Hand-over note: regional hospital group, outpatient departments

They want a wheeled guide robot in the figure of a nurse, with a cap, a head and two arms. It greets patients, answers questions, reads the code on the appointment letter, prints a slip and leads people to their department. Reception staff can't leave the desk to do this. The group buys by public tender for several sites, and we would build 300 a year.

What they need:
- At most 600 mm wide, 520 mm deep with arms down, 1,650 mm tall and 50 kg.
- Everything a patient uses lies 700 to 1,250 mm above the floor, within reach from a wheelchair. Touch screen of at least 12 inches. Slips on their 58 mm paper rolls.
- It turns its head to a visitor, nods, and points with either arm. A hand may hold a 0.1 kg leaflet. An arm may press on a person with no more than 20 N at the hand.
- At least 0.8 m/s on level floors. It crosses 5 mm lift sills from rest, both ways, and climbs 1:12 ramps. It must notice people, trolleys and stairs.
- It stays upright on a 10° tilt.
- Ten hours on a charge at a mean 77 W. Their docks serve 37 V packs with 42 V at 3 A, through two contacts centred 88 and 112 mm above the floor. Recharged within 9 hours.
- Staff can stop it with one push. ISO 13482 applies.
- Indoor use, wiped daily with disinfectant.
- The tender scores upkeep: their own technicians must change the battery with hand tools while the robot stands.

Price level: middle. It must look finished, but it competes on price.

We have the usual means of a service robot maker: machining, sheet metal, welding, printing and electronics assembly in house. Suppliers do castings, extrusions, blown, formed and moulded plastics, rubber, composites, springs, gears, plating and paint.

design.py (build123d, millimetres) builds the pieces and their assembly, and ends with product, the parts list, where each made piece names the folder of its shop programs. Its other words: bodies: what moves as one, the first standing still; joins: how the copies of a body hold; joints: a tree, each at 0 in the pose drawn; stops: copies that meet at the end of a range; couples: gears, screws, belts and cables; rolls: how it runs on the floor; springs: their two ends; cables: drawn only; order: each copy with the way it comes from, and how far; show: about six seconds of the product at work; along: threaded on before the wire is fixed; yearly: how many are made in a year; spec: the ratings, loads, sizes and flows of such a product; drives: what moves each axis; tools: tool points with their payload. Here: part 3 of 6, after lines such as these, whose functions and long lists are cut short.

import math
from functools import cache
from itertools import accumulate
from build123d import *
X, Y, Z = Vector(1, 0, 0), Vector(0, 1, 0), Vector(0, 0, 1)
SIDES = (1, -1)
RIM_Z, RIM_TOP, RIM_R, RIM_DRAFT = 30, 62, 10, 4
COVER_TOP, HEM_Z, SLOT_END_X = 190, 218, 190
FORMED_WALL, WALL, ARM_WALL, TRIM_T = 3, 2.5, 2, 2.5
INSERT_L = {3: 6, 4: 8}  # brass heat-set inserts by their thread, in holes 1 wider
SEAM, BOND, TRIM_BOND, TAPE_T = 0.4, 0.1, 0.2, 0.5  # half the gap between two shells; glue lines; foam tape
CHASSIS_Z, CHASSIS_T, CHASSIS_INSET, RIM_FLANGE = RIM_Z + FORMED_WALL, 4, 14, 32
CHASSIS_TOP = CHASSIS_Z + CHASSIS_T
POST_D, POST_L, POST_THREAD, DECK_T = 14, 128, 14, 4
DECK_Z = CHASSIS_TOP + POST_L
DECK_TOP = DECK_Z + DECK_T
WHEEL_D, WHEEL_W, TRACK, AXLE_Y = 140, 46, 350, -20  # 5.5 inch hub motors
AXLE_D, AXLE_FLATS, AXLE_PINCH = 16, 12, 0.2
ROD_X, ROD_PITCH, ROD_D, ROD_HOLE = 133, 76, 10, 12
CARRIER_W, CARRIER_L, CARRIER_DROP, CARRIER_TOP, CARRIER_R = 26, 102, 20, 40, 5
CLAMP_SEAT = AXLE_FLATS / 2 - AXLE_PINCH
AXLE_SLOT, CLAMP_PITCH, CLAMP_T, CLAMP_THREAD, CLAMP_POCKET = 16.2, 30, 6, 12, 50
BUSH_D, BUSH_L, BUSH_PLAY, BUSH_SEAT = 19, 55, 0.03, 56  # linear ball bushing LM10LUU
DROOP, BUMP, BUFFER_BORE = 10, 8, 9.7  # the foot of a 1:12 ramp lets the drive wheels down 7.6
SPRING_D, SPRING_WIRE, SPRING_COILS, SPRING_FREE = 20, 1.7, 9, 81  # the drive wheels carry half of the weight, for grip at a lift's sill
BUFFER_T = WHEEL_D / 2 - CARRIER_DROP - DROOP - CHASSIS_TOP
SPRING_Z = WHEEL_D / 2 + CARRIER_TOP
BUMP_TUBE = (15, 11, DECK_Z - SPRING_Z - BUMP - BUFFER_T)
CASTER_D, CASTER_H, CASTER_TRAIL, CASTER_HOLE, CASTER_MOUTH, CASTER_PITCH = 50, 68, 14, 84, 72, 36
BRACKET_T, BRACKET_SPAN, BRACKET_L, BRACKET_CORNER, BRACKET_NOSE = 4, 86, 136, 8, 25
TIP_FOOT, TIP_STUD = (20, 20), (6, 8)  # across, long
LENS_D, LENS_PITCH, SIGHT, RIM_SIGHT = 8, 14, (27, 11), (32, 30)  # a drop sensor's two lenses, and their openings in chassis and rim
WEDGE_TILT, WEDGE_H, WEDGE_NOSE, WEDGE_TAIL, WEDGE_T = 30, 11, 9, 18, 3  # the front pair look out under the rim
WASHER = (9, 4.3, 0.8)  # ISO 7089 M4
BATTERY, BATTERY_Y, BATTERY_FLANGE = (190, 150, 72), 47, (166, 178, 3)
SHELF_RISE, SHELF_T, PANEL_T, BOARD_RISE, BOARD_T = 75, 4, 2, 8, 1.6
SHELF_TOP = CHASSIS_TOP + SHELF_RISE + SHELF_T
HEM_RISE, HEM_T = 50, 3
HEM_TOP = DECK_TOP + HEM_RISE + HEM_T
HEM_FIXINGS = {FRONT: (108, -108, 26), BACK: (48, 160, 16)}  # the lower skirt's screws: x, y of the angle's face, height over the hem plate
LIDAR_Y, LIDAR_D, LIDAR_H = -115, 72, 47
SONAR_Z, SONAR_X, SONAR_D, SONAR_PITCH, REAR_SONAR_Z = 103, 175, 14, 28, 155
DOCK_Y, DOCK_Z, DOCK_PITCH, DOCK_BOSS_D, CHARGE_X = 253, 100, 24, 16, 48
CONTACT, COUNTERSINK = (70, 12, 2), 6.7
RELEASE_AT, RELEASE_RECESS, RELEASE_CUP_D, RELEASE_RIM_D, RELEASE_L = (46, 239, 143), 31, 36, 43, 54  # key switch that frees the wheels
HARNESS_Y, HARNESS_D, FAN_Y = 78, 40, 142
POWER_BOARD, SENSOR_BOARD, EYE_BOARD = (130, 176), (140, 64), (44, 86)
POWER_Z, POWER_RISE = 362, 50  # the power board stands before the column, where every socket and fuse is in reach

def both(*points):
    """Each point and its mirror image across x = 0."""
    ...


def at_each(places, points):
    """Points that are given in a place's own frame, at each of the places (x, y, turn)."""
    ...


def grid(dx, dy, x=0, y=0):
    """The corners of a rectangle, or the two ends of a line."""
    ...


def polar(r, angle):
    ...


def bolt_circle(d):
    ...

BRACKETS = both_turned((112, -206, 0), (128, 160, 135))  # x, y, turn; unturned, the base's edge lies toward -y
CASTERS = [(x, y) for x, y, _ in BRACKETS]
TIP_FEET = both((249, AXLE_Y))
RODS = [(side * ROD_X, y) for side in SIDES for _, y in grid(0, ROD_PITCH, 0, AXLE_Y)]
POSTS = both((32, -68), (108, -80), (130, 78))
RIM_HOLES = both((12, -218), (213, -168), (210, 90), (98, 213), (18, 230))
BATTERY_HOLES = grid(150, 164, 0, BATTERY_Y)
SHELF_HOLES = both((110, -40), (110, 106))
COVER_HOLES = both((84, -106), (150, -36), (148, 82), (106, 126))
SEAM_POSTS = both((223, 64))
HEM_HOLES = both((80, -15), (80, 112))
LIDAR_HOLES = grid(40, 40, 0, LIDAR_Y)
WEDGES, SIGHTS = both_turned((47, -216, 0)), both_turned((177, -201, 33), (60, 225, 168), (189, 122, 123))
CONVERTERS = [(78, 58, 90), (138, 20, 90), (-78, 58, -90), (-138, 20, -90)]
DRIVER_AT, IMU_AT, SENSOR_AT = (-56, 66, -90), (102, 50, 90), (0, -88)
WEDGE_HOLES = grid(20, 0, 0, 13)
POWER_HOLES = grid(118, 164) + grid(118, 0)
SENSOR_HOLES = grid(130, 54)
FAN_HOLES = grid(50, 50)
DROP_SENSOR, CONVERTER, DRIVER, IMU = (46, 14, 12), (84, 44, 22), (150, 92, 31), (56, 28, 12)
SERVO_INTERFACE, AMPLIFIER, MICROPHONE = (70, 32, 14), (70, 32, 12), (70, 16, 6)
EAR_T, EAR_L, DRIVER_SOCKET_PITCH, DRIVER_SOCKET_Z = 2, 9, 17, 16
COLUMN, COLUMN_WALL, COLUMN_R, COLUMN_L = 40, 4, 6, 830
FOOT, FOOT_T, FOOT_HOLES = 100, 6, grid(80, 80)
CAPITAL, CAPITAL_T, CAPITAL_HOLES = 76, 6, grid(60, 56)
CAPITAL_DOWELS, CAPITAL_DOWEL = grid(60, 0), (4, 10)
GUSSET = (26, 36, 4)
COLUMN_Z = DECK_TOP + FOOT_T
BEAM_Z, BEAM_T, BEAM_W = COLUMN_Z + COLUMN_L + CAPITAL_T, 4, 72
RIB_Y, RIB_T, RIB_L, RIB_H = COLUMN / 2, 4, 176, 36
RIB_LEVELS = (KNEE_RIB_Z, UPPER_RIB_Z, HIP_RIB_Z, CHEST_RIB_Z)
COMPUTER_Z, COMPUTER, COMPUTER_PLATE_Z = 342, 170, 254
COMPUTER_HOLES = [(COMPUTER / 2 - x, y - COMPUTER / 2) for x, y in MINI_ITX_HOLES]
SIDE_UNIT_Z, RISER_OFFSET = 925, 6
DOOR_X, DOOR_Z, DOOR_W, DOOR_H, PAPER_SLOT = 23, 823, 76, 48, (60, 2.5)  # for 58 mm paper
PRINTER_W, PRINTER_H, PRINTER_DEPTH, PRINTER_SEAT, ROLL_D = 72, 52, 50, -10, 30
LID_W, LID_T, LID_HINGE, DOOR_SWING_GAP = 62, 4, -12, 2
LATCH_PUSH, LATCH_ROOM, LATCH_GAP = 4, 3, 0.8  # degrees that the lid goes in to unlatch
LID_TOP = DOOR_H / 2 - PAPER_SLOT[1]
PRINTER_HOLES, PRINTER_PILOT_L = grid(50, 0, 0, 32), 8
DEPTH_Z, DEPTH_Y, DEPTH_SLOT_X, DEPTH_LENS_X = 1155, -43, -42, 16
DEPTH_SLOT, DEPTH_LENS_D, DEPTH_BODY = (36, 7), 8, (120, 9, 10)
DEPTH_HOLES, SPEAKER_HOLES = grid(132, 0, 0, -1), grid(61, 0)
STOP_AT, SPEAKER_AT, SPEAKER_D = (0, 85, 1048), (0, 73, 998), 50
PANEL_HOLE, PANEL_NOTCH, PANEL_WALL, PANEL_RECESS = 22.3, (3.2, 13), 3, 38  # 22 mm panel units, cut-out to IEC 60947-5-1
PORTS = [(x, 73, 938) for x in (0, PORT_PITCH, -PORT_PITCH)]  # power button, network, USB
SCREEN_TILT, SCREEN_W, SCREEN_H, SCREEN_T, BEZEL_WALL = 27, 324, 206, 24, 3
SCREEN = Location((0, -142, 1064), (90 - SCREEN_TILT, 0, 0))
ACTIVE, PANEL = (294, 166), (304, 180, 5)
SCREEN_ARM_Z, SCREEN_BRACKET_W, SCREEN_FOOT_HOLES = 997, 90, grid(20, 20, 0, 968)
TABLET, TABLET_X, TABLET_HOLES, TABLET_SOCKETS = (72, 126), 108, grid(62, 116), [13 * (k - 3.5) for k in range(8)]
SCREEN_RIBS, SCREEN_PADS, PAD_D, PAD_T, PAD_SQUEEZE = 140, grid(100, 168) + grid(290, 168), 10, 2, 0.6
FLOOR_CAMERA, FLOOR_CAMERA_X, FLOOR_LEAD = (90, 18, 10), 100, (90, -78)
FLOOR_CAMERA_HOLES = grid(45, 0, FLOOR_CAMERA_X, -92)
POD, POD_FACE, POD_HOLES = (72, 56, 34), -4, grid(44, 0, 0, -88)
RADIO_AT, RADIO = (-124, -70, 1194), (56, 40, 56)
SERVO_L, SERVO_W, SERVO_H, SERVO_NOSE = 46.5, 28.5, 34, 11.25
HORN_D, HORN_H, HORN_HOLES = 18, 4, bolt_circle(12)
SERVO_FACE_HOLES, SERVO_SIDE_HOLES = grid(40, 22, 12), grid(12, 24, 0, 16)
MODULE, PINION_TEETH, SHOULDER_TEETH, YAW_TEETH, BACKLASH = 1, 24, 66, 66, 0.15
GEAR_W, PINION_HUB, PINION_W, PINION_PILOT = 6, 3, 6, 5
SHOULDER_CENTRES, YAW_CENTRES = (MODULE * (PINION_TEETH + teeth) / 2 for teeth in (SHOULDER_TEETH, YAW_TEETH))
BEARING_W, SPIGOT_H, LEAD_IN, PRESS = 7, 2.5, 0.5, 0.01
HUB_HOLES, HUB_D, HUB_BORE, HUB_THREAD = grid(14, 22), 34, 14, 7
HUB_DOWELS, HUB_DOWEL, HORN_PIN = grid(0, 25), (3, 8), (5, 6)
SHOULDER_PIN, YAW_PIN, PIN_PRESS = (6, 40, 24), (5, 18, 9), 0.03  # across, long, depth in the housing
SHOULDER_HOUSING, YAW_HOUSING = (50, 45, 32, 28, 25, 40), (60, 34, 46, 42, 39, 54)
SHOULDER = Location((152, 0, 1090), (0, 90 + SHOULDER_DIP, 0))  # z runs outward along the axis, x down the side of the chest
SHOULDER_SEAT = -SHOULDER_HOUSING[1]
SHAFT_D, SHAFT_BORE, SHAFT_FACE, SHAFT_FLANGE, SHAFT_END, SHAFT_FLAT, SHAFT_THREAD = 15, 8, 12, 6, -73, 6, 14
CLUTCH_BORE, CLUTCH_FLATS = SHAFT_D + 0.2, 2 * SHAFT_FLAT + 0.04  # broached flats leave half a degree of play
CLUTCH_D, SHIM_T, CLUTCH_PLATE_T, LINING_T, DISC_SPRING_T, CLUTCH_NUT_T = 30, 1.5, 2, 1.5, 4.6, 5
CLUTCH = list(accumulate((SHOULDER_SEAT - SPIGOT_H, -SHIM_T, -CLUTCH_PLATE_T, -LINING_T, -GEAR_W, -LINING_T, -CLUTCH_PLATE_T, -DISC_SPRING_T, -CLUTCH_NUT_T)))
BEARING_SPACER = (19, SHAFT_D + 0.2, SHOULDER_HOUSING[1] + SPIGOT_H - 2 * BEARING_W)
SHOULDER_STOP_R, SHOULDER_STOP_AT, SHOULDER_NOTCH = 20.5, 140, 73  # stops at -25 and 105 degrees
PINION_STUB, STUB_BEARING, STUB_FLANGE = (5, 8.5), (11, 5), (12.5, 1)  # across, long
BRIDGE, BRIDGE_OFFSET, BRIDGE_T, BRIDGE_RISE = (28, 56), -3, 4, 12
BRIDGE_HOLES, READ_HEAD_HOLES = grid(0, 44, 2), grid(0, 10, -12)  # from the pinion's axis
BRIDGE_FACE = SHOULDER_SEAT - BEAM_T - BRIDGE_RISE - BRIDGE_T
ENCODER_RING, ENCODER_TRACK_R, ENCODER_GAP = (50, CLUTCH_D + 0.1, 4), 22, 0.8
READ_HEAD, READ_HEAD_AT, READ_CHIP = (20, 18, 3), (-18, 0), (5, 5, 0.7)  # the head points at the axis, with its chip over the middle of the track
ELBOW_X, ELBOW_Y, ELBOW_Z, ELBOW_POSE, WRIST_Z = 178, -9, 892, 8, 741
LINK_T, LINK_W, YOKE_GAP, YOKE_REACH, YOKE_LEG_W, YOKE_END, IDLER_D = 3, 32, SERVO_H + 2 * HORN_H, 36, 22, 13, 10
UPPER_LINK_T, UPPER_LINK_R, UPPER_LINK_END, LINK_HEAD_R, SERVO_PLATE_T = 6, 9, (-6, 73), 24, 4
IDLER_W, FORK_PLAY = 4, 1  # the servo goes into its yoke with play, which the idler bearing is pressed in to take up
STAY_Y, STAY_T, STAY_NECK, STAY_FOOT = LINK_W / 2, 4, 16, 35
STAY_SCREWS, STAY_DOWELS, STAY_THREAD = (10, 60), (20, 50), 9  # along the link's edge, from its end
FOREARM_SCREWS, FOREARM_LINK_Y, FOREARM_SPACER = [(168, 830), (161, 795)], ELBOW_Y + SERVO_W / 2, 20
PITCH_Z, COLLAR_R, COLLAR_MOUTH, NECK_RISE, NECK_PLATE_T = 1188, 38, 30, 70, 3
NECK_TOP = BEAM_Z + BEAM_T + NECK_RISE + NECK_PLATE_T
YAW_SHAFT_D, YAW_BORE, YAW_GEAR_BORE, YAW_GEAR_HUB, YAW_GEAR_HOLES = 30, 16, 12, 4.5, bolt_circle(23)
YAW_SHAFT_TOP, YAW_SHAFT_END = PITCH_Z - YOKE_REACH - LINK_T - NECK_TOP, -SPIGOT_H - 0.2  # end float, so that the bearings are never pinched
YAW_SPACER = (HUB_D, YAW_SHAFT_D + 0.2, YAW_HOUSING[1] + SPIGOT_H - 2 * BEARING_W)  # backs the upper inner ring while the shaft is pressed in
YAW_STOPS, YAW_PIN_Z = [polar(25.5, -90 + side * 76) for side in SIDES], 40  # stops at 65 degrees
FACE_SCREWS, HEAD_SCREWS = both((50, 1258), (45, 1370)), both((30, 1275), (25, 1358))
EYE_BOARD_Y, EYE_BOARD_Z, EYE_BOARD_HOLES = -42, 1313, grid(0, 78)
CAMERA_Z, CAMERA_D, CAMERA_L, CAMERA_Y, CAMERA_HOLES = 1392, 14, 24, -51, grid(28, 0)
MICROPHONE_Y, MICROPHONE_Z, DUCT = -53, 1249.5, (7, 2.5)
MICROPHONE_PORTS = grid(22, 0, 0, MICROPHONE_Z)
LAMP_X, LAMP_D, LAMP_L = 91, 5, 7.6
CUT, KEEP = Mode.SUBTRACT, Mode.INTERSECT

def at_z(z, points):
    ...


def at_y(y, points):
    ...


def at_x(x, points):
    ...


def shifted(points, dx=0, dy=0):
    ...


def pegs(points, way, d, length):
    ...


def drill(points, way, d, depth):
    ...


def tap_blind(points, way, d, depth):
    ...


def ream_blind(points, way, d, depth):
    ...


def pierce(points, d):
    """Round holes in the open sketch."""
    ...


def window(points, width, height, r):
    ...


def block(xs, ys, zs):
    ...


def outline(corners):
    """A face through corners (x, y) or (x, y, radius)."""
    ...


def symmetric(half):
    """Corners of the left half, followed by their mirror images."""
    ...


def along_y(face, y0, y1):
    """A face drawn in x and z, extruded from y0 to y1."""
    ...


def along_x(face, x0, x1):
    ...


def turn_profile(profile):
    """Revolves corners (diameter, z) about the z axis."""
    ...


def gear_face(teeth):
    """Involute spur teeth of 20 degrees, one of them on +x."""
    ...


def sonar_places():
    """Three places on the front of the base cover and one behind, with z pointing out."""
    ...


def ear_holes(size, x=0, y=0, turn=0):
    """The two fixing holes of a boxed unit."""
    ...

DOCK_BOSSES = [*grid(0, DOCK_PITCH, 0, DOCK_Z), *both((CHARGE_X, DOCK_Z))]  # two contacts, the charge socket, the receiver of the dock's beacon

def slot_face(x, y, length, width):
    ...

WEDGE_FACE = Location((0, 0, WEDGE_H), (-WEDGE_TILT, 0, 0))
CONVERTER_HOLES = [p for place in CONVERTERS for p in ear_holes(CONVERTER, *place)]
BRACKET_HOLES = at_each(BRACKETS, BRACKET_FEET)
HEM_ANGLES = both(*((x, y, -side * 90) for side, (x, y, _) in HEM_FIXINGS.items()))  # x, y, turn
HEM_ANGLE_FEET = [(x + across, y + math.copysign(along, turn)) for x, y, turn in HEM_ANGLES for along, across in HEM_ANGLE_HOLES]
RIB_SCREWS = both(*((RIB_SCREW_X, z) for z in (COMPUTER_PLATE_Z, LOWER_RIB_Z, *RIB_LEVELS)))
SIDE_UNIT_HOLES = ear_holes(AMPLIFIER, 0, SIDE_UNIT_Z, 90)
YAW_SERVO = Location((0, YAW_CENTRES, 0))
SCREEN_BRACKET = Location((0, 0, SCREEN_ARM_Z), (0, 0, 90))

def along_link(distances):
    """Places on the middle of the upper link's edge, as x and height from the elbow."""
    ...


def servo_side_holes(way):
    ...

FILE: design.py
def make_forearm_link():
    with BuildPart() as part:
        with BuildSketch():
            add(outline([(-10, -34, 10), (-19, -62, 20), (-25, -105, 6), (-9, -105, 6), (10, -34, 20), (10, 0, 3), (-10, 0, 3)]))
            servo_side_holes(-1)
            pierce(shifted(FOREARM_SCREWS, -ELBOW_X, -ELBOW_Z), 3.6)
        extrude(amount=SERVO_PLATE_T)
    return part.part


def make_head_plate():
    """Its two wings meet the yoke's legs at 20 degrees of pitch, either way."""
    wing = YOKE_GAP / 2 + LINK_T
    with BuildPart() as part:
        with BuildSketch():
            add(outline(symmetric([(wing, -7, 0.5), (wing, 11, 2), (11, 19, 6), (11, 40, 8), (58, 62, 6), (58, 150, 20), (52, 190, 8)])))
            window([(0, 128)], 76, 56, 10)
            servo_side_holes(1)
            pierce(shifted(FACE_SCREWS, dy=-PITCH_Z), 3.6)
            pierce(shifted(HEAD_SCREWS, dy=-PITCH_Z), 3)
        extrude(amount=SERVO_PLATE_T)
    return part.part


def make_clutch_plate():
    with BuildPart() as part:
        with BuildSketch():
            Circle(CLUTCH_D / 2)
            pierce([(0, 0)], CLUTCH_BORE)
            with PolarLocations(CLUTCH_FLATS / 2, 2):
                Rectangle(3, 10, align=(Align.MIN, Align.CENTER))  # keyed by the shaft's flats
        extrude(amount=CLUTCH_PLATE_T)
    return part.part


def make_dock_contact():
    with BuildPart() as part:
        with BuildSketch():
            SlotOverall(*CONTACT[:2])
        extrude(amount=CONTACT[2])
        with Locations((0, 0, CONTACT[2])):
            CounterSinkHole(1.7, COUNTERSINK / 2, counter_sink_angle=90)
    return part.part

# ---------------------------------------------------------------- machined pieces
def make_wheel_carrier():
    """The origin lies on the wheel's axis. Two towers hold long ball bushings, which take the overhung wheel's moment without cocking."""
    seats = at_z(-CARRIER_DROP, grid(0, ROD_PITCH))
    with BuildPart() as part:
        with BuildSketch(Plane.XY.offset(-CARRIER_DROP)):
            RectangleRounded(CARRIER_W, CARRIER_L, CARRIER_R)
            pierce(grid(0, ROD_PITCH), ROD_HOLE)
        extrude(amount=CARRIER_DROP + CARRIER_TOP)
        drill(seats, Z, BUSH_D - 0.3, BUSH_SEAT + 1)
        drill(seats, Z, BUSH_D, BUSH_SEAT)
        chamfer(part.edges().group_by(Axis.Z)[0].filter_by(lambda edge: edge.is_closed), LEAD_IN)
        for width, floor in ((CLAMP_POCKET, CLAMP_SEAT), (AXLE_SLOT, -AXLE_FLATS / 2)):
            add(block((-CARRIER_W, CARRIER_W), (-width / 2, width / 2), (floor, CARRIER_TOP)), mode=CUT)
        tap_blind(at_z(CLAMP_SEAT, grid(0, CLAMP_PITCH)), -Z, 5, CLAMP_THREAD)
    return part.part


def shaft_end(d, z, inward):
    """Two corners that chamfer a round end, from the face to the flank."""
    return [(d - 2 * LEAD_IN, z), (d, z + inward * LEAD_IN)]


def bore_mouth(d, z, inward):
    return [(d + 2 * LEAD_IN, z), (d, z + inward * LEAD_IN)]


POST_OUTSIDE = shaft_end(POST_D, 0, 1) + shaft_end(POST_D, POST_L, -1)[::-1]


def make_deck_post():
    with BuildPart() as part:
        turn_profile([(0, 0), *POST_OUTSIDE, (0, POST_L)])
        tap_blind([(0, 0, 0)], Z, 6, POST_THREAD)
        tap_blind([(0, 0, POST_L)], -Z, 6, POST_THREAD)
    return part.part


def housing_profiles(sizes):
    """Outside and inside, from the spigot up; z = 0 is the face that sits on the plate."""
    d, length, spigot, seat, bore, _ = sizes
    low, high, seat = BEARING_W - SPIGOT_H, length - BEARING_W, seat - PRESS  # N7
    return ([*shaft_end(spigot, -SPIGOT_H, 1), (spigot, 0), *shaft_end(d, 0, 1), *shaft_end(d, length, -1)[::-1]],
            [*bore_mouth(seat, -SPIGOT_H, 1), (seat, low), (bore, low), (bore, high), (seat, high), *bore_mouth(seat, length, -1)[::-1]])


def housing(sizes, places, pin):
    outside, inside = housing_profiles(sizes)
    with BuildPart() as part:
        turn_profile(outside + inside[::-1])
        tap_blind(at_z(0, bolt_circle(sizes[5])), Z, 3, HUB_THREAD)
        ream_blind(at_z(sizes[1], places), -Z, pin[0] - PIN_PRESS, pin[2])
    return part.part


SHOULDER_STOPS = [polar(SHOULDER_STOP_R, side * SHOULDER_STOP_AT) for side in SIDES]  # one hole for the left arm's pin, one for the right's


def make_shoulder_housing():
    return housing(SHOULDER_HOUSING, SHOULDER_STOPS, SHOULDER_PIN)


def make_yaw_housing():
    return housing(YAW_HOUSING, YAW_STOPS, YAW_PIN)


SHAFT_TOP, SHAFT_RELIEF = SHAFT_FACE + 2, SHAFT_THREAD - 1.6
THREAD_END = CLUTCH[6] + LEAD_IN  # inside the outer clutch plate, so that the springs follow the linings' wear
SHAFT_OUTSIDE = [(SHAFT_THREAD - 1.6, SHAFT_END), (SHAFT_THREAD, SHAFT_END + 0.8), (SHAFT_THREAD, THREAD_END), (SHAFT_D - 0.06, THREAD_END + LEAD_IN),
                 (SHAFT_D - 0.06, CLUTCH[1]), (SHAFT_D + PRESS / 2, CLUTCH[0]), (SHAFT_D + PRESS / 2, 0), (19, 0), (19, SHAFT_FACE - SHAFT_FLANGE),
                 *shaft_end(HUB_D, SHAFT_FACE - SHAFT_FLANGE, 1), *shaft_end(HUB_D, SHAFT_FACE, -1)[::-1], (HUB_BORE, SHAFT_FACE), *shaft_end(HUB_BORE, SHAFT_TOP, -1)[::-1]]


def make_shoulder_shaft():
    with BuildPart() as part:
        turn_profile(SHAFT_OUTSIDE + bore_mouth(SHAFT_BORE, SHAFT_TOP, -1) + bore_mouth(SHAFT_BORE, SHAFT_END, 1)[::-1])
        with BuildSketch(Plane.XY.offset(THREAD_END)):
            Circle(SHAFT_D)
            pierce([(0, 0)], SHAFT_RELIEF)
        extrude(amount=-2, mode=CUT)
        add([block((side * SHAFT_FLAT, side * SHAFT_D), (-SHAFT_D, SHAFT_D), (SHAFT_END, CLUTCH[1] + LEAD_IN)) for side in SIDES], mode=CUT)
        drill(at_z(SHAFT_FACE, HUB_HOLES), -Z, 3, SHAFT_FLANGE)
    return part.part


YAW_SHAFT_OUTSIDE = [*shaft_end(YAW_SHAFT_D + PRESS / 2, YAW_SHAFT_END, 1), (YAW_SHAFT_D + PRESS / 2, YAW_HOUSING[1]),
                     *shaft_end(HUB_D, YAW_HOUSING[1], 1), *shaft_end(HUB_D, YAW_SHAFT_TOP, -1)[::-1]]
YAW_PIN_DEPTH = 8


def make_yaw_shaft():
    with BuildPart() as part:
        turn_profile(YAW_SHAFT_OUTSIDE + bore_mouth(YAW_BORE, YAW_SHAFT_TOP, -1) + bore_mouth(YAW_BORE, YAW_SHAFT_END, 1)[::-1])
        tap_blind(at_z(YAW_SHAFT_TOP, HUB_HOLES), -Z, 3, HUB_THREAD)
        ream_blind(at_z(YAW_SHAFT_TOP, HUB_DOWELS), -Z, HUB_DOWEL[0] - PRESS, HUB_DOWEL[1] - LINK_T)
        tap_blind(at_z(YAW_SHAFT_END, YAW_GEAR_HOLES), Z, 3, HUB_THREAD)
        drill([(0, 0, YAW_PIN_Z)], -Y, YAW_PIN[0] - PIN_PRESS, HUB_D / 2)
    return part.part


def tip_d(teeth):
    return MODULE * (teeth + 2)


PINION_TOP = PINION_HUB + PINION_W
PINION_HUB_OUTSIDE = [*shaft_end(PINION_PILOT - 0.05, -1.5, 1), (PINION_PILOT - 0.05, 0), (HORN_D, 0), (HORN_D, PINION_HUB)]
PINION_STUB_OUTSIDE = [*shaft_end(PINION_STUB[0] - 0.02, PINION_TOP + PINION_STUB[1], -1), (PINION_STUB[0] - 0.02, PINION_TOP)]


def make_pinion():
    with BuildPart() as part:
        turn_profile([(0, -1.5), *PINION_HUB_OUTSIDE, (0, PINION_HUB)])
        extrude(Plane.XY.offset(PINION_HUB) * gear_face(PINION_TEETH), PINION_W)
        turn_profile([(0, PINION_TOP + PINION_STUB[1]), *PINION_STUB_OUTSIDE, (0, PINION_TOP)])
        drill(at_z(0, HORN_HOLES), Z, 2.9, PINION_TOP)
    return part.part


def make_shoulder_gear():
    with BuildPart() as part:
        extrude(gear_face(SHOULDER_TEETH), GEAR_W)
        drill([(0, 0, 0)], Z, SHAFT_D, GEAR_W)
        chamfer(part.edges().filter_by(lambda edge: edge.is_closed), LEAD_IN)
    return part.part


YAW_GEAR_TOP = YAW_GEAR_HUB + GEAR_W
YAW_HUB_OUTSIDE = [*shaft_end(YAW_BORE - 0.05, -2, 1), (YAW_BORE - 0.05, 0), (HUB_D - 1, 0), (HUB_D - 1, YAW_GEAR_HUB)]


def make_yaw_gear():
    with BuildPart() as part:
        turn_profile([(0, -2), *YAW_HUB_OUTSIDE, (0, YAW_GEAR_HUB)])
        extrude(Plane.XY.offset(YAW_GEAR_HUB) * gear_face(YAW_TEETH), GEAR_W)
        drill([(0, 0, -2)], Z, YAW_GEAR_BORE, YAW_GEAR_TOP + 2)
        chamfer(part.edges().filter_by(lambda edge: edge.is_closed and edge.radius < YAW_GEAR_BORE / 2 + 0.1), LEAD_IN)
        drill(at_z(0, YAW_GEAR_HOLES), Z, 3.4, YAW_GEAR_TOP)
    return part.part


def make_sleeve(outside, inside, length):
    with BuildPart() as part:
        with BuildSketch():
            Circle(outside / 2)
            pierce([(0, 0)], inside)
        extrude(amount=length)
    return part.part


def make_bearing_spacer():
    return make_sleeve(*BEARING_SPACER)


def make_yaw_spacer():
    return make_sleeve(*YAW_SPACER)


def make_bump_tube():
    return make_sleeve(*BUMP_TUBE)


def make_suspension_spring():
    """Drawn as the room that its coils take; it presses with 40 N on a level floor."""
    return make_sleeve(SPRING_D, SPRING_D - 2 * SPRING_WIRE, DECK_Z - SPRING_Z)


# ---------------------------------------------------------------- bought parts
# Units are drawn by their outsides and mountings, ball bearings as two rings, the pack of disc springs as one ring
def hex_socket(top, across, depth):
    with BuildSketch(Plane.XY.offset(top)) as sketch:
        RegularPolygon(across / 2, 6, major_radius=False)
    extrude(sketch.sketch, -depth, mode=CUT)


def shank(d, length):
    return [(0, -length), (0.76 * d, -length), (d, 0.12 * d - length), (d, 0)]


@cache
def make_cap_screw(d, length):
    head, key = {2.5: (4.5, 2), 3: (5.5, 2.5), 4: (7, 3), 5: (8.5, 4), 8: (13, 6)}[d]
    with BuildPart() as part:
        turn_profile([*shank(d, length), (head, 0), (head, 0.9 * d), (0.9 * head, d), (0, d)])
        hex_socket(d, key, 0.55 * d)
    return part.part


@cache
def make_button_screw(d, length):
    head, height = {2.5: 4.7, 3: 5.7, 4: 7.6, 6: 10.5}[d], 0.55 * d
    with BuildPart() as part:
        turn_profile([*shank(d, length), (head, 0), (head, 0.15 * height), (0.91 * head, 0.4 * height), (0.5 * head, height), (0, height)])
        hex_socket(height, {2.5: 1.5, 3: 2, 4: 2.5, 6: 4}[d], 0.6 * height)
    return part.part


@cache
def make_tapping_screw(d, length):
    head, height = {2.2: (4.2, 1.8), 2.9: (5.5, 2.4)}[d]
    with BuildPart() as part:
        turn_profile([(0, -length), (0.2 * d, -length), (d, 0.8 * d - length), (d, 0), (head, 0), (head, 0.6 * height), (0.65 * head, height), (0, height)])
        with BuildSketch(Plane.XY.offset(height)):
            Rectangle(d, d / 4)
            Rectangle(d / 4, d)
        extrude(amount=-height / 2, mode=CUT)
    return part.part


def make_contact_screw():
    with BuildPart() as part:
        turn_profile([*shank(3, 20)[:-1], (3, (3 - COUNTERSINK) / 2), (COUNTERSINK, 0), (0, 0)])
        hex_socket(0, 2, 1.1)
    return part.part


@cache
def make_nut(d, across, height):
    with BuildPart() as part:
        with BuildSketch():
            RegularPolygon(across / 2, 6, major_radius=False)
            pierce([(0, 0)], d)
        extrude(amount=height)
    return part.part


def make_lock_nut(d, across, hexagon, height):
    with BuildPart() as part:
        add(make_nut(d, across, hexagon))
        turn_profile([(d, hexagon), (0.94 * across, hexagon), (0.8 * across, height), (d, height)])
    return part.part


SPACER_STUD = 6


def spacer_thread(length):
    return min(length - 2, 9)


@cache
def make_spacer(d, length):
    with BuildPart() as part:
        with BuildSketch():
            RegularPolygon({3: 5.5, 4: 7}[d] / 2, 6, major_radius=False)
        extrude(amount=length)
        turn_profile([*shank(d, SPACER_STUD), (0, 0)])
        drill([(0, 0, length)], -Z, d, spacer_thread(length))
    return part.part


@cache
def make_insert(d):
    return make_turned([(d, -INSERT_L[d]), (d + 1, -INSERT_L[d]), (d + 1, 0), (d, 0)])


def make_pin(d, length):
    with BuildPart() as part:
        turn_profile([(0, 0), (0.8 * d, 0), (d, 0.1 * d), (d, length - 0.1 * d), (0.8 * d, length), (0, length)])
    return part.part


def make_turned(profile):
    with BuildPart() as part:
        turn_profile(profile)
    return part.part


def make_guide_rod():
    d = ROD_D - 0.04
    with BuildPart() as part:
        turn_profile([(0, 0), *shaft_end(d, 0, 1), *shaft_end(d, POST_L, -1)[::-1], (0, POST_L)])
        drill([(0, 0, 0), (0, 0, POST_L - POST_THREAD)], Z, 6, POST_THREAD)
    return part.part


def make_stub_outer_ring():
    (d, width), (flange, lip) = STUB_BEARING, STUB_FLANGE
    return make_turned([(7.6, -lip), (flange, -lip), (flange, 0), (d, 0), (d, width - lip), (7.6, width - lip)])


def make_read_head():
    with BuildPart() as part:
        with BuildSketch():
            with Locations(READ_HEAD_AT):
                RectangleRounded(*READ_HEAD[:2], 1)
            pierce(READ_HEAD_HOLES, 2.9)
        extrude(amount=-READ_HEAD[2])
        with Locations((ENCODER_TRACK_R - SHOULDER_CENTRES, 0, READ_CHIP[2] / 2)):
            Box(*READ_CHIP)
    return part.part


def make_grommet(d, plate, lip):
    return make_turned([(d - lip, -2), (d + lip, -2), (d + lip, 0), (d, 0), (d, plate), (d + lip, plate), (d + lip, plate + 2), (d - lip, plate + 2)])


def make_cable_bush():
    body, top = YAW_GEAR_BORE - 0.06, YAW_GEAR_TOP + 2
    with BuildPart() as part:
        turn_profile([(9, -1), (15, -1), (15, 0), (body, 0), (body, top), (13.6, top), (11, top + 2.5), (9, top + 2.5)])
        add([block((-1, 1), (-8, 8), (2, 20)), block((-8, 8), (-1, 1), (2, 20))], mode=CUT)
    return part.part


AXLE_END = ROD_X - CARRIER_W / 2 - TRACK / 2


def make_hub_motor_stator():
    with BuildPart() as part:
        turn_profile([(0, AXLE_END), *shaft_end(AXLE_D, AXLE_END, 1), (AXLE_D, -14), (96, -14), (96, 14), (AXLE_D, 14), (AXLE_D, 19), (0, 19)])
        add([block((side * AXLE_FLATS / 2, side * AXLE_D), (-AXLE_D, AXLE_D), (AXLE_END, AXLE_END + CARRIER_W)) for side in SIDES], mode=CUT)
    return part.part


def make_hub_motor_rotor():
    half, bore = WHEEL_W / 2 - 1, AXLE_D + 0.06
    return make_turned([(bore, -half), (110, -half), (110, half), (0, half), (0, 19.5), (bore, 19.5), (bore, 14.1), (97, 14.1), (97, -14.1), (bore, -14.1)])


def make_tyre():
    return make_turned([(110, -WHEEL_W / 2), (WHEEL_D, -WHEEL_W / 2, 10), (WHEEL_D, WHEEL_W / 2, 10), (110, WHEEL_W / 2)])


def make_caster_plate():
    """The origin is on the floor, under the swivel."""
    with BuildPart() as part:
        with BuildSketch(Plane.XY.offset(CASTER_H)):
            RectangleRounded(CASTER_PITCH + 12, CASTER_PITCH + 12, 5)
            pierce(grid(CASTER_PITCH, CASTER_PITCH), 4.5)
        extrude(amount=-2)
        turn_profile([(0, CASTER_H - 11), (14, CASTER_H - 11), (14, CASTER_H - 9.1), (8, CASTER_H - 9.1), (8, CASTER_H - 2), (0, CASTER_H - 2)])
    return part.part


def make_caster_fork():
    crown, axle = CASTER_H - 9, CASTER_D / 2
    leg = outline([(-10, crown + 2), (CASTER_TRAIL - 8, axle - 7, 5), (CASTER_TRAIL + 8, axle - 7, 5), (10, crown + 2)])
    with BuildPart() as part:
        turn_profile([(8.06, crown), (34, crown), (34, CASTER_H - 2.05), (8.06, CASTER_H - 2.05)])
        add([along_x(leg, side * 10, side * 12) for side in SIDES])
        add(pegs([(-13, CASTER_TRAIL, axle)], X, 6, 26))
    return part.part


def make_caster_wheel():
    return make_turned([(6.06, -9.9), (14, -9.9), (14, -9), (CASTER_D, -9, 4), (CASTER_D, 9, 4), (14, 9), (14, 9.9), (6.06, 9.9)])


def make_tip_foot():
    """It hangs 10 over the floor beside a drive wheel, and catches the robot when it is pushed sideways."""
    (d, height), (stud, length) = TIP_FOOT, TIP_STUD
    return make_turned([*shank(stud, length), (d, 0), (d, height, 2), (0, height)])


def make_battery():
    with BuildPart() as part:
        with BuildSketch():
            RectangleRounded(*BATTERY_FLANGE[:2], 5)
            pierce(shifted(BATTERY_HOLES, dy=-BATTERY_Y), 4.5)
        extrude(amount=BATTERY_FLANGE[2])
        with BuildSketch():
            RectangleRounded(*BATTERY[:2], 6)
        extrude(amount=BATTERY[2])
    return part.part


def make_cable_clamp():
    with BuildPart() as part:
        with BuildSketch(Plane.XZ):
            with Locations((0, RISER_OFFSET)):
                RectangleRounded(72, 2 * RISER_OFFSET, 2)
                RectangleRounded(66, 7.2, 2, mode=CUT)
        extrude(amount=5, both=True)
    return part.part


KEYED_SOCKET = [(-4.5, -3), (4.5, -3), (4.5, 1.5), (3, 3), (-4.5, 3)]


def eared_box(size):
    length, width, height = size
    with BuildPart() as part:
        with BuildSketch():
            RectangleRounded(length, width, 3)
            pierce(ear_holes(size), 3.4)
        extrude(amount=EAR_T)
        with BuildSketch():
            RectangleRounded(length - 2 * EAR_L, width, 2)
        extrude(amount=height)
    return part.part


def make_boxed_unit(size, sockets):
    """A unit with two fixing ears and a row of keyed sockets on top."""
    with BuildPart() as part:
        add(eared_box(size))
        with BuildSketch(Plane.XY.offset(size[2])):
            with GridLocations((size[0] - 2 * EAR_L) / sockets, 0, sockets, 1):
                add(outline(KEYED_SOCKET))
        extrude(amount=-3, mode=CUT)
    return part.part


def make_drop_sensor():
    with BuildPart() as part:
        add(make_boxed_unit(DROP_SENSOR, 1))
        drill(at_z(0, grid(LENS_PITCH, 0)), Z, LENS_D, 1)
    return part.part


def make_microphone_array():
    with BuildPart() as part:
        add(make_boxed_unit(MICROPHONE, 4))
        drill(at_z(0, shifted(MICROPHONE_PORTS, dy=-MICROPHONE_Z)), Z, 1.5, 1.5)
    return part.part


def make_wheel_driver():
    """Its five sockets are in the end that faces the back of the base."""
    with BuildPart() as part:
        add(eared_box(DRIVER))
        with BuildSketch(Plane((EAR_L - DRIVER[0] / 2, 0, DRIVER_SOCKET_Z), x_dir=Y, z_dir=X)):
            with GridLocations(DRIVER_SOCKET_PITCH, 0, 5, 1):
                add(outline(KEYED_SOCKET))
        extrude(amount=3, mode=CUT)
    return part.part


def make_lidar():
    with BuildPart() as part:
        turn_profile([(0, 0), (LIDAR_D, 0), (LIDAR_D, 27), (LIDAR_D - 6, LIDAR_H, 3), (0, LIDAR_H)])
        drill(at_z(0, shifted(LIDAR_HOLES, dy=-LIDAR_Y)), Z, 4, 8)
    return part.part


def make_ultrasonic_sensor():
    with BuildPart() as part:
        add(block((-23, 23), (-10, 10), (-16, -8)))
        add(pegs(at_z(-8, grid(SONAR_PITCH, 0)), Z, SONAR_D - 2 * BOND, 7))
    return part.part


def make_fan():
    with BuildPart() as part:
        with BuildSketch():
            RectangleRounded(60, 60, 4)
            pierce([(0, 0)], 57)
            pierce(FAN_HOLES, 3.4)
            Circle(13)
            with PolarLocations(20, 7):
                Rectangle(18, 5, rotation=10)
        extrude(amount=15)
    return part.part


def make_navigation_computer():
    with BuildPart() as part:
        with BuildSketch():
            Rectangle(COMPUTER, COMPUTER)
            pierce(COMPUTER_HOLES, 4)
        extrude(amount=BOARD_T)
        add([block((x - 1, x + 1), (-35, 45), (0, 26)) for x in range(-40, 41, 8)])  # heat sink
        add(block((-41, 41), (-35, 45), (0, 6)))
        add(block((-65, 65), (-85, -63), (0, 18)))  # sockets
    return part.part


def make_interaction_computer():
    """A board for building in: supply, network and USB are on low side-entry sockets."""
    with BuildPart() as part:
        with BuildSketch():
            RectangleRounded(*TABLET, 3)
            pierce(TABLET_HOLES, 3.4)
        extrude(amount=BOARD_T)
        add([block((-20, 25), (-20, 20), (0, 6)), *(block((-TABLET[0] / 2, 6 - TABLET[0] / 2), (v - 5.5, v + 5.5), (0, 6)) for v in TABLET_SOCKETS)])
    return part.part


def make_touch_screen():
    with BuildPart() as part:
        Box(*PANEL, align=(Align.CENTER, Align.CENTER, Align.MAX))
    return part.part


def make_screen_tape():
    with BuildPart() as part:
        with BuildSketch():
            Rectangle(*PANEL[:2])
            Rectangle(PANEL[0] - 8, PANEL[1] - 8, mode=CUT)
        extrude(amount=-TAPE_T)
    return part.part


def make_pad():
    return make_turned([(0, 0), (PAD_D, 0), (PAD_D, PAD_T), (0, PAD_T)])


def make_scanner():
    """z = 0 is the mouth of its white funnel."""
    width, height, depth = (size - 2 * (WALL + 0.4) for size in POD)
    with BuildPart() as part:
        with BuildSketch():
            RectangleRounded(width, height, 3)
        extrude(amount=WALL + PANEL_T - POD[2])
        with BuildSketch():
            Rectangle(width - 10, height - 10)
        with BuildSketch(Plane.XY.offset(-8)):
            Rectangle(22, 20)
        loft(mode=CUT)
    return part.part


def make_scanner_lens():
    return make_turned([(0, 0), (14, 0), (14, 5, 1), (0, 5)])


LID_AXIS = Vector(0, LID_HINGE, -LID_T / 2)


def lid_pin(d, length):
    return pegs([LID_AXIS - X * (length / 2)], X, d, length)


def make_printer():
    """Its lid stands proud by the latch's travel. Below the hinge its front is set back, where the door's lower edge swings in."""
    half, top, cheek = PRINTER_W / 2, PRINTER_H / 2, LID_W / 2 + 0.2
    pushed = Pos(LID_AXIS) * Rot(-LATCH_PUSH, 0, 0)
    with BuildPart() as part:
        with BuildSketch(Plane.XY.offset(PRINTER_SEAT)):
            add(outline(symmetric([(half - 4, 0), (half - 4, top + 12, 3)])))
            pierce(PRINTER_HOLES, 3.4)
        extrude(amount=-PANEL_T)
        with BuildSketch(Plane.XY.offset(-SEAM)):
            RectangleRounded(PRINTER_W, PRINTER_H, 3)
        extrude(amount=SEAM - PRINTER_DEPTH)
        add(block((-half, half), (-top, LID_HINGE - LID_T / 2), (0, -16)), mode=CUT)
        add(block((-half, half), (-top, LID_HINGE), (0, -LID_T / 2)) - lid_pin(LID_T - 2 * SEAM - BOND, PRINTER_W)[0], mode=CUT)
        add(block((-half, half), (LID_HINGE + LID_T / 2, top), (0, -LATCH_ROOM)), mode=CUT)
        add(block((-cheek, cheek), (-top, DOOR_H / 2 - 0.5), (0, -LID_T - 0.2)), mode=CUT)
        add(pushed * block((-cheek, cheek), (0, DOOR_H / 2 - LID_HINGE - 1), (LID_T / 2, -LID_T / 2)), mode=CUT)  # the lid's stop
        add(block((-PAPER_SLOT[0] / 2, PAPER_SLOT[0] / 2), (LID_HINGE + 1, LID_HINGE + ROLL_D + 3), (0, -LID_T - ROLL_D - 2)), mode=CUT)  # the roll's bay
        add(lid_pin(2.1, PRINTER_W - 3), mode=CUT)
    return part.part


def make_printer_lid():
    with BuildPart() as part:
        add(block((-LID_W / 2, LID_W / 2), (LID_HINGE, LID_TOP), (-LID_T, 0)))
        add(lid_pin(LID_T, LID_W) + lid_pin(2, PRINTER_W - 4))
    return part.part


def make_speaker():
    with BuildPart() as part:
        with BuildSketch():
            SlotOverall(SPEAKER_D + 19, 10)
            pierce([(0, 0)], SPEAKER_D - 2)
            pierce(SPEAKER_HOLES, 3.4)
        extrude(amount=-EAR_T)
        turn_profile([(0, -18), (26, -18), (26, -10), (SPEAKER_D - 6, -3), (SPEAKER_D, -3), (SPEAKER_D, 0), (SPEAKER_D - 6, 0), (14, -6), (0, -6)])
    return part.part


def make_camera():
    with BuildPart() as part:
        with BuildSketch():
            RectangleRounded(36, 22, 2)
            pierce(CAMERA_HOLES, 3.4)
        extrude(amount=-BOARD_T)
        turn_profile([(0, 0), (18, 0), (18, 10), (CAMERA_D - 0.6, 10), (CAMERA_D - 0.6, CAMERA_L), (0, CAMERA_L)])
    return part.part


def make_box(width, depth, height):
    with BuildPart() as part:
        Box(width, depth, height, align=(Align.CENTER, Align.MIN, Align.CENTER))
    return part.part


def make_depth_camera():
    """Finds the visitor over the screen; its window and lens stand out to the chest's skin."""
    with BuildPart() as part:
        add(make_box(*DEPTH_BODY))
        add(along_y(slot_face(0, DEPTH_HOLES[0][1], DEPTH_BODY[0] + 19, 7), 0, EAR_T))
        drill(at_y(0, DEPTH_HOLES), Y, 3.4, EAR_T)
        add(along_y(slot_face(DEPTH_SLOT_X, 0, *(size - 0.6 for size in DEPTH_SLOT)), 0, -12))
        add(pegs([(DEPTH_LENS_X, 0, 0)], -Y, DEPTH_LENS_D - 0.6, 13))
    return part.part


def make_floor_camera():
    """Its face is flush with the screen's lower edge, and looks along the screen at the floor."""
    width, length, thickness = FLOOR_CAMERA
    with BuildPart() as part:
        add(block((FLOOR_CAMERA_X - width / 2, FLOOR_CAMERA_X + width / 2), (-SCREEN_H / 2, length - SCREEN_H / 2), (-thickness, 0)))
        fillet(part.edges().filter_by(Axis.Y), 3)
        drill(at_y(-SCREEN_H / 2, grid(50, 0, FLOOR_CAMERA_X, -thickness / 2)), Y, 6, 0.5)
        drill(at_z(0, FLOOR_CAMERA_HOLES), -Z, 3, 6)
    return part.part


PANEL_BARREL = [(0, -30), (20, -30), (20, -12), (22, -12), (22, 0), (27, 0)]


def panel_unit(head):
    """A 22 mm barrel with the key that keeps it from turning."""
    width, reach = (size - 0.4 for size in PANEL_NOTCH)
    with BuildPart() as part:
        turn_profile(PANEL_BARREL + head)
        add(block((-width / 2, width / 2), (0, reach), (-2, 0)))
    return part.part


def make_stop_button():
    return panel_unit([(27, 6), (18, 6), (18, 12), (36, 12), (36, 21, 5), (0, 21)])


def make_power_button():
    return panel_unit([(25, 2), (17, 2), (17, 3), (0, 3)])


def make_release_switch():
    with BuildPart() as part:
        add(panel_unit([(25, 4), (14, 4), (14, 5), (0, 5)]))
        add(pegs([(0, 0, -RELEASE_L)], Z, 21, RELEASE_L - 14))  # contact stages
        add(block((-1, 1), (-4, 4), (-4, 5)), mode=CUT)  # keyhole
    return part.part


def make_panel_socket(width, height):
    with BuildPart() as part:
        add(panel_unit([(25, 2), (0, 2)]))
        with BuildSketch(Plane.XY.offset(2)):
            Rectangle(width, height)
        extrude(amount=-10, mode=CUT)
    return part.part


def make_charge_socket():
    return make_turned([(0, -19), (11, -19), (11, 0), (14, 0), (14, 1), (5.6, 1), (5.6, -9), (0, -9)])


def make_lamp():
    return make_turned([(0, -1), (LAMP_D + 0.8, -1), (LAMP_D + 0.8, 0), (LAMP_D, 0), (LAMP_D, LAMP_L, 2.4), (0, LAMP_L)])


def make_beacon_receiver():
    return make_turned([(0, -19), (11, -19), (11, 0), (14, 0), (14, 1), (0, 1)])


SERVO_BACK = FORK_PLAY - SERVO_H - HORN_H
SERVO_SIDE_SPOTS = [(Vector(x, side * SERVO_W / 2, z - SERVO_H / 2), Y * -side) for z, x in SERVO_SIDE_HOLES for side in SIDES]


@cache
def make_servo_case():
    """The output stands on z = 0, and the body runs along +x."""
    with BuildPart() as part:
        with BuildSketch():
            with Locations((SERVO_L / 2 - SERVO_NOSE, 0)):
                RectangleRounded(SERVO_L, SERVO_W, 3)
        extrude(amount=-SERVO_H)
        turn_profile([(0, SERVO_BACK), (5, SERVO_BACK), (5, SERVO_BACK + 1), (10, SERVO_BACK + 1), (10, -SERVO_H), (0, -SERVO_H)])
        drill([(0, 0, 0)], -Z, 8.06, 4)
        drill([(0, 0, -3)], -Z, 12.2, 3.1)
        drill(at_z(0, SERVO_FACE_HOLES), -Z, 2.5, 6)
        drill([(0, 0, SERVO_BACK)], Z, 3, 7)
        for spot, way in SERVO_SIDE_SPOTS:
            drill([spot], way, 2.5, 5)
        add([block((14, 19), (side * 2, side * 12), (-SERVO_H, 4 - SERVO_H)) for side in SIDES], mode=CUT)  # two bus sockets
    return part.part


@cache
def make_servo_horn():
    with BuildPart() as part:
        turn_profile([(0, -6.05), (12, -6.05), (12, -3.05), (8, -3.05), (8, 0.4), (HORN_D, 0.4), (HORN_D, HORN_H), (PINION_PILOT, HORN_H), (PINION_PILOT, 2), (0, 2)])
        drill(at_z(0.4, HORN_HOLES), Z, 2.5, HORN_H)
    return part.part


# ---------------------------------------------------------------- circuit boards
def bare_board(size, holes):
    with BuildPart() as part:
        with BuildSketch():
            Rectangle(*size)
            pierce(holes, 3.2)
        extrude(amount=BOARD_T)
    return part.part


def make_power_board():
    return bare_board(POWER_BOARD, POWER_HOLES)


def make_sensor_board():
    return bare_board(SENSOR_BOARD, SENSOR_HOLES)


def make_eye_board():
    return bare_board(EYE_BOARD, EYE_BOARD_HOLES)


# ---------------------------------------------------------------- where each copy stands; of pairs, the left comes first
def facing(way, points):
    return [Plane(point, z_dir=way).location for point in points]


def each(frames, *places):
    return [frame * place for frame in frames for place in places]


def level(z, points=((0, 0),)):
    """Places on a level, from x, y and an optional turn."""
    return [Location((x, y, z), (0, 0, turn[0] if turn else 0)) for x, y, *turn in points]


def under(z, points=((0, 0),)):
    return [Location((x, y, z), (180, 0, 0)) for x, y in points]


def forward(y, points):
    """Upright places whose z points to the front."""
    return [Location(point, (90, 0, 0)) for point in at_y(y, points)]


def rearward(y, points):
    return [Location(point, (90, 180, 0)) for point in at_y(y, points)]


HERE, PAIR = [Location()], [Location(), Rot(0, 0, 180)]
AXLES = each([Pos(0, AXLE_Y, WHEEL_D / 2)], *PAIR)
CARRIERS, HUBS = each(AXLES, Pos(ROD_X, 0, 0)), each(AXLES, Location((TRACK / 2, 0, 0), (0, 90, 0)))
SHOULDERS, NECK = each(PAIR, SHOULDER), [Pos(0, 0, NECK_TOP)]
HOUSINGS = each(SHOULDERS, Pos(0, 0, SHOULDER_SEAT))
GEAR_SERVOS = each(SHOULDERS, *under(SHOULDER_SEAT, [(SHOULDER_CENTRES, 0)])) + each(NECK, YAW_SERVO * Rot(180, 0, 0))
GEAR_HORNS = each(GEAR_SERVOS[:2], Rot(0, 0, 180 / PINION_TEETH)) + GEAR_SERVOS[2:]
BRIDGES = each(SHOULDERS, Pos(SHOULDER_CENTRES, 0, BRIDGE_FACE))
YOKES = each([Pos(0, ELBOW_Y, 0)], *each(PAIR, Pos(ELBOW_X, 0, ELBOW_Z))) + under(PITCH_Z)
ELBOW_YOKES = [place * Rot(-90 * side, 0, 0) for place, side in zip(YOKES, SIDES)]
YOKE_HORNS = each(YOKES, Plane((-SERVO_H / 2, 0, 0), x_dir=-Z, z_dir=-X).location)

BENT = [Pos(0, ELBOW_Y, ELBOW_Z) * Rot(-ELBOW_POSE, 0, 0) * Pos(0, -ELBOW_Y, -ELBOW_Z)]
IDLERS = each(YOKES, *facing(X, [X * (YOKE_GAP / 2 - FORK_PLAY)]))
PANEL_UNITS = [Location(point, (90, 180, 0)) for point in (STOP_AT, *PORTS)]
RIB_BACK = RIB_Y + RIB_T
POWER = forward(RIB_Y - POWER_RISE, [(0, POWER_Z)])
DROP_SENSORS = each(level(CHASSIS_TOP, WEDGES), WEDGE_FACE) + level(CHASSIS_TOP, SIGHTS)


def on_shoulders(*levels):
    return each(SHOULDERS, *(Pos(0, 0, z) for z in levels))


def on_screen(z, points=((0, 0),)):
    return each([SCREEN], *level(z, points))


def on_arms(y, points):
    """Places that face the back: those on the left arm, then those on the right."""
    return rearward(y, [(side * x, z) for side in SIDES for x, z in points])


def arm_plates(y, thickness):
    """A flat link that is drawn from the elbow, on the left arm and turned over on the right."""
    return forward(y + thickness, [(ELBOW_X, ELBOW_Z)]) + rearward(y, [(-ELBOW_X, ELBOW_Z)])


def hem_screws(side, grip):
    x, y, height = HEM_FIXINGS[side]
    return rearward(y + grip, both((x, HEM_TOP + height)))


YAW_BEARINGS = level(NECK_TOP - SPIGOT_H) + level(NECK_TOP + YAW_HOUSING[1] - BEARING_W)
RADIO_BACK = RADIO_AT[1] + RADIO[1] / 2 + PANEL_T

AT = {
    "Chassis plate": level(CHASSIS_Z),
    "Caster bracket": level(CHASSIS_TOP, BRACKETS),
    "Bracket washer": level(CHASSIS_TOP + BRACKET_T, BRACKET_HOLES),
    "Bracket screw": level(CHASSIS_TOP + BRACKET_T + WASHER[2], BRACKET_HOLES),
    "Caster plate": level(0, BRACKETS),
    "Caster fork": level(0, CASTERS),
    "Caster wheel": facing(X, at_z(CASTER_D / 2, shifted(CASTERS, dy=CASTER_TRAIL))),
    "Caster screw": each(level(0, BRACKETS), *under(CASTER_H - 2, grid(CASTER_PITCH, CASTER_PITCH))),
    "Sensor wedge": level(CHASSIS_TOP, WEDGES),
    "Wedge screw": level(CHASSIS_TOP + WEDGE_T, at_each(WEDGES, WEDGE_HOLES)),
    "Drop sensor": DROP_SENSORS,
    "Wedge sensor screw": each(DROP_SENSORS[:2], *level(EAR_T, ear_holes(DROP_SENSOR))),
    "Drop sensor screw": each(DROP_SENSORS[2:], *level(EAR_T, ear_holes(DROP_SENSOR))),
    "Deck post": level(CHASSIS_TOP, POSTS),
    "Guide rod": level(CHASSIS_TOP, RODS),
    "Chassis screw": under(CHASSIS_Z, RODS + POSTS),
    "Droop stop": level(CHASSIS_TOP, RODS),
    "Wheel carrier": CARRIERS,
    "Carrier bush": level(WHEEL_D / 2 - CARRIER_DROP + LEAD_IN, RODS),
    "Hub motor stator": HUBS,
    "Hub motor rotor": HUBS,
    "Tyre": HUBS,
    "Axle clamp": each(CARRIERS, *level(AXLE_FLATS / 2)),
    "Axle clamp screw": each(CARRIERS, *level(AXLE_FLATS / 2 + CLAMP_T, grid(0, CLAMP_PITCH))),
    "Bump stop": level(SPRING_Z + BUMP, RODS),
    "Bump tube": level(SPRING_Z + BUMP + BUFFER_T, RODS),
    "Suspension spring": level(SPRING_Z, RODS),
    "Shelf spacer": level(CHASSIS_TOP, SHELF_HOLES),
    "Board shelf": level(SHELF_TOP - SHELF_T),
    "Shelf screw": level(SHELF_TOP, SHELF_HOLES),
    "Wheel driver": level(SHELF_TOP, [DRIVER_AT]),
    "Driver screw": level(SHELF_TOP + EAR_T, ear_holes(DRIVER, *DRIVER_AT)),
    "Power board spacer": each(POWER, *level(-POWER_RISE, POWER_HOLES)),
    "Power board": POWER,
    "Power board screw": each(POWER, *level(BOARD_T, POWER_HOLES)),
    "Deck": level(DECK_Z),
    "Deck screw": level(DECK_TOP, RODS + POSTS),
    "Harness grommet": level(DECK_Z, [(0, HARNESS_Y)]),
    "Lidar": level(DECK_TOP, [(0, LIDAR_Y)]),
    "Lidar screw": under(DECK_Z, LIDAR_HOLES),
    "Inertial sensor": level(DECK_TOP, [IMU_AT]),
    "Inertial sensor screw": level(DECK_TOP + EAR_T, ear_holes(IMU, *IMU_AT)),
    "Battery": level(CHASSIS_TOP, [(0, BATTERY_Y)]),
    "Battery screw": level(CHASSIS_TOP + BATTERY_FLANGE[2], BATTERY_HOLES),
    "Bottom rim": HERE,
    "Rim screw": under(RIM_Z, RIM_HOLES),
    "Anti-tip foot": under(RIM_Z, TIP_FEET),
    "Cover spacer": level(DECK_TOP, COVER_HOLES),
    "Seam post": level(CHASSIS_TOP, SEAM_POSTS),
    "Seam post screw": level(CHASSIS_TOP + 6, SEAM_POSTS),
    "Base cover front": HERE,
    "Base cover back": HERE,
    "Cover screw": level(COVER_TOP, COVER_HOLES),
    "Ultrasonic sensor": sonar_places(),
    "Dock insulator": HERE,
    "Dock contact": rearward(DOCK_Y - 1, DOCK_BOSSES[:2]),
    "Contact screw": rearward(DOCK_Y - 1 + CONTACT[2], DOCK_BOSSES[:2]),
    "Contact nut": forward(DOCK_Y - 12, DOCK_BOSSES[:2]),
    "Charge socket": rearward(DOCK_Y, DOCK_BOSSES[2:3]),
    "Charge socket nut": forward(DOCK_Y - 12, DOCK_BOSSES[2:3]),
    "Beacon receiver": rearward(DOCK_Y, DOCK_BOSSES[3:]),
    "Beacon receiver nut": forward(DOCK_Y - 12, DOCK_BOSSES[3:]),
    "Wheel release switch": rearward(RELEASE_AT[1], [RELEASE_AT[::2]]),
    "Release switch nut": forward(RELEASE_AT[1] - PANEL_WALL, [RELEASE_AT[::2]]),
    "Column foot": level(DECK_TOP),
    "Column": level(COLUMN_Z),
    "Gusset": each([Rot(0, 0, turn) for turn in range(0, 360, 90)], *forward(GUSSET[2] / 2, [(COLUMN / 2, COLUMN_Z)])),
    "Column capital": level(BEAM_Z - CAPITAL_T),
    "Capital dowel": level(BEAM_Z - CAPITAL_T, CAPITAL_DOWELS),
    "Column bolt": level(COLUMN_Z, FOOT_HOLES),
    "Column nut": under(DECK_Z, FOOT_HOLES),
    "Hem spacer": level(DECK_TOP, HEM_HOLES),
    "Hem plate": level(HEM_TOP - HEM_T),
    "Hem angle": level(HEM_TOP, HEM_ANGLES),
    "Hem angle screw": level(HEM_TOP + BRACKET_T, HEM_ANGLE_FEET),
    "Hem screw": level(HEM_TOP, HEM_HOLES),
    "Servo converter": level(HEM_TOP, [CONVERTERS[0]]),
    "Computer converter": level(HEM_TOP, [CONVERTERS[1]]),
    "Printer converter": level(HEM_TOP, [CONVERTERS[2]]),
    "Sensor converter": level(HEM_TOP, [CONVERTERS[3]]),
    "Converter screw": level(HEM_TOP + EAR_T, CONVERTER_HOLES),
    "Sensor board spacer": level(HEM_TOP, shifted(SENSOR_HOLES, *SENSOR_AT)),
    "Sensor board": level(HEM_TOP + BOARD_RISE, [SENSOR_AT]),
    "Sensor board screw": level(HEM_TOP + BOARD_RISE + BOARD_T, shifted(SENSOR_HOLES, *SENSOR_AT)),
    "Fan": level(HEM_TOP, [(0, FAN_Y)]),
    "Fan screw": level(HEM_TOP + 15, shifted(FAN_HOLES, 0, FAN_Y)),
    "Computer plate": rearward(RIB_Y, [(0, COMPUTER_Z)]),
    "Rib": rearward(RIB_Y, [(0, z) for z in RIB_LEVELS]),
    "Rib screw": rearward(RIB_BACK, RIB_SCREWS),
    "Cable clamp": rearward(RIB_BACK, [(0, z - 11) for z in RIB_LEVELS[::2]]),
    "Computer spacer": each(rearward(RIB_BACK, [(0, COMPUTER_Z)]), *level(0, COMPUTER_HOLES)),
    "Navigation computer": rearward(RIB_BACK + BOARD_RISE, [(0, COMPUTER_Z)]),
    "Computer screw": each(rearward(RIB_BACK, [(0, COMPUTER_Z)]), *level(BOARD_RISE + BOARD_T, COMPUTER_HOLES)),
    "Servo interface": [Location((COLUMN / 2, 0, SIDE_UNIT_Z), (0, 90, 0))],
    "Amplifier": [Location((-COLUMN / 2, 0, SIDE_UNIT_Z), (0, -90, 0))],
    "Side unit screw": each(PAIR, *facing(X, at_x(COLUMN / 2 + EAR_T, SIDE_UNIT_HOLES))),
    "Screen bracket": [SCREEN_BRACKET],
    "Screen bracket screw": forward(-COLUMN / 2 - BRACKET_T, SCREEN_FOOT_HOLES),
    "Shoulder beam": level(BEAM_Z),
    "Beam screw": level(BEAM_Z + BEAM_T, CAPITAL_HOLES),
    "Shoulder housing": HOUSINGS,
    "Shoulder housing screw": each(HOUSINGS, *under(-BEAM_T, bolt_circle(SHOULDER_HOUSING[5]))),
    "Shoulder stop pin": [shoulder * Pos(*stop, -SHOULDER_PIN[2]) for shoulder, stop in zip(SHOULDERS, SHOULDER_STOPS)],
    "Shoulder bearing outer ring": on_shoulders(CLUTCH[0], -BEARING_W),
    "Shoulder bearing inner ring": on_shoulders(CLUTCH[0], -BEARING_W),
    "Bearing spacer": on_shoulders(CLUTCH[0] + BEARING_W),
    "Shoulder shaft": SHOULDERS,
    "Shaft liner": on_shoulders(SHAFT_END - 2),
    "Clutch shim": on_shoulders(CLUTCH[1]),
    "Clutch plate": on_shoulders(CLUTCH[2], CLUTCH[6]),
    "Friction washer": on_shoulders(CLUTCH[3], CLUTCH[5]),
    "Shoulder gear": on_shoulders(CLUTCH[4]),
    "Disc spring": on_shoulders(CLUTCH[7]),
    "Clutch nut": on_shoulders(CLUTCH[8]),
    "Shoulder servo": GEAR_SERVOS[:2],
    "Shoulder servo horn": GEAR_HORNS[:2],
    "Yaw servo": GEAR_SERVOS[2:],
    "Yaw servo horn": GEAR_HORNS[2:],
    "Servo screw": each(GEAR_SERVOS[:2], *level(BEAM_T, SERVO_FACE_HOLES)) + each(GEAR_SERVOS[2:], *level(NECK_PLATE_T, SERVO_FACE_HOLES)),
    "Pinion": each(GEAR_HORNS, *level(HORN_H)),
    "Pinion screw": each(GEAR_HORNS, *level(HORN_H + PINION_TOP, HORN_HOLES)),
    "Bridge spacer": each(BRIDGES, *under(BRIDGE_T + BRIDGE_RISE, BRIDGE_HOLES)),
    "Pinion bridge": BRIDGES,
    "Pinion bearing outer ring": BRIDGES,
    "Pinion bearing inner ring": each(BRIDGES, *level(-STUB_FLANGE[1])),
    "Bridge screw": each(BRIDGES, *under(0, BRIDGE_HOLES)),
    "Encoder ring": on_shoulders(BRIDGE_FACE + READ_CHIP[2] + ENCODER_GAP),
    "Encoder head": BRIDGES,
    "Encoder screw": each(BRIDGES, *under(-READ_HEAD[2], READ_HEAD_HOLES)),
    "Upper arm link": each(PAIR, Pos(ELBOW_X, 0, ELBOW_Z)),
    "Arm hub screw": each(SHOULDERS, *level(SHAFT_FACE + UPPER_LINK_T, HUB_HOLES)),
    "Stay dowel": on_arms(STAY_Y + LINK_T - HUB_DOWEL[1], shifted(along_link(STAY_DOWELS), ELBOW_X, ELBOW_Z)),
    "Elbow stay": arm_plates(STAY_Y, STAY_T),
    "Stay screw": on_arms(STAY_Y + STAY_T, shifted(along_link(STAY_SCREWS), ELBOW_X, ELBOW_Z)),
    "Elbow yoke": ELBOW_YOKES,
    "Yoke": YOKES[2:],
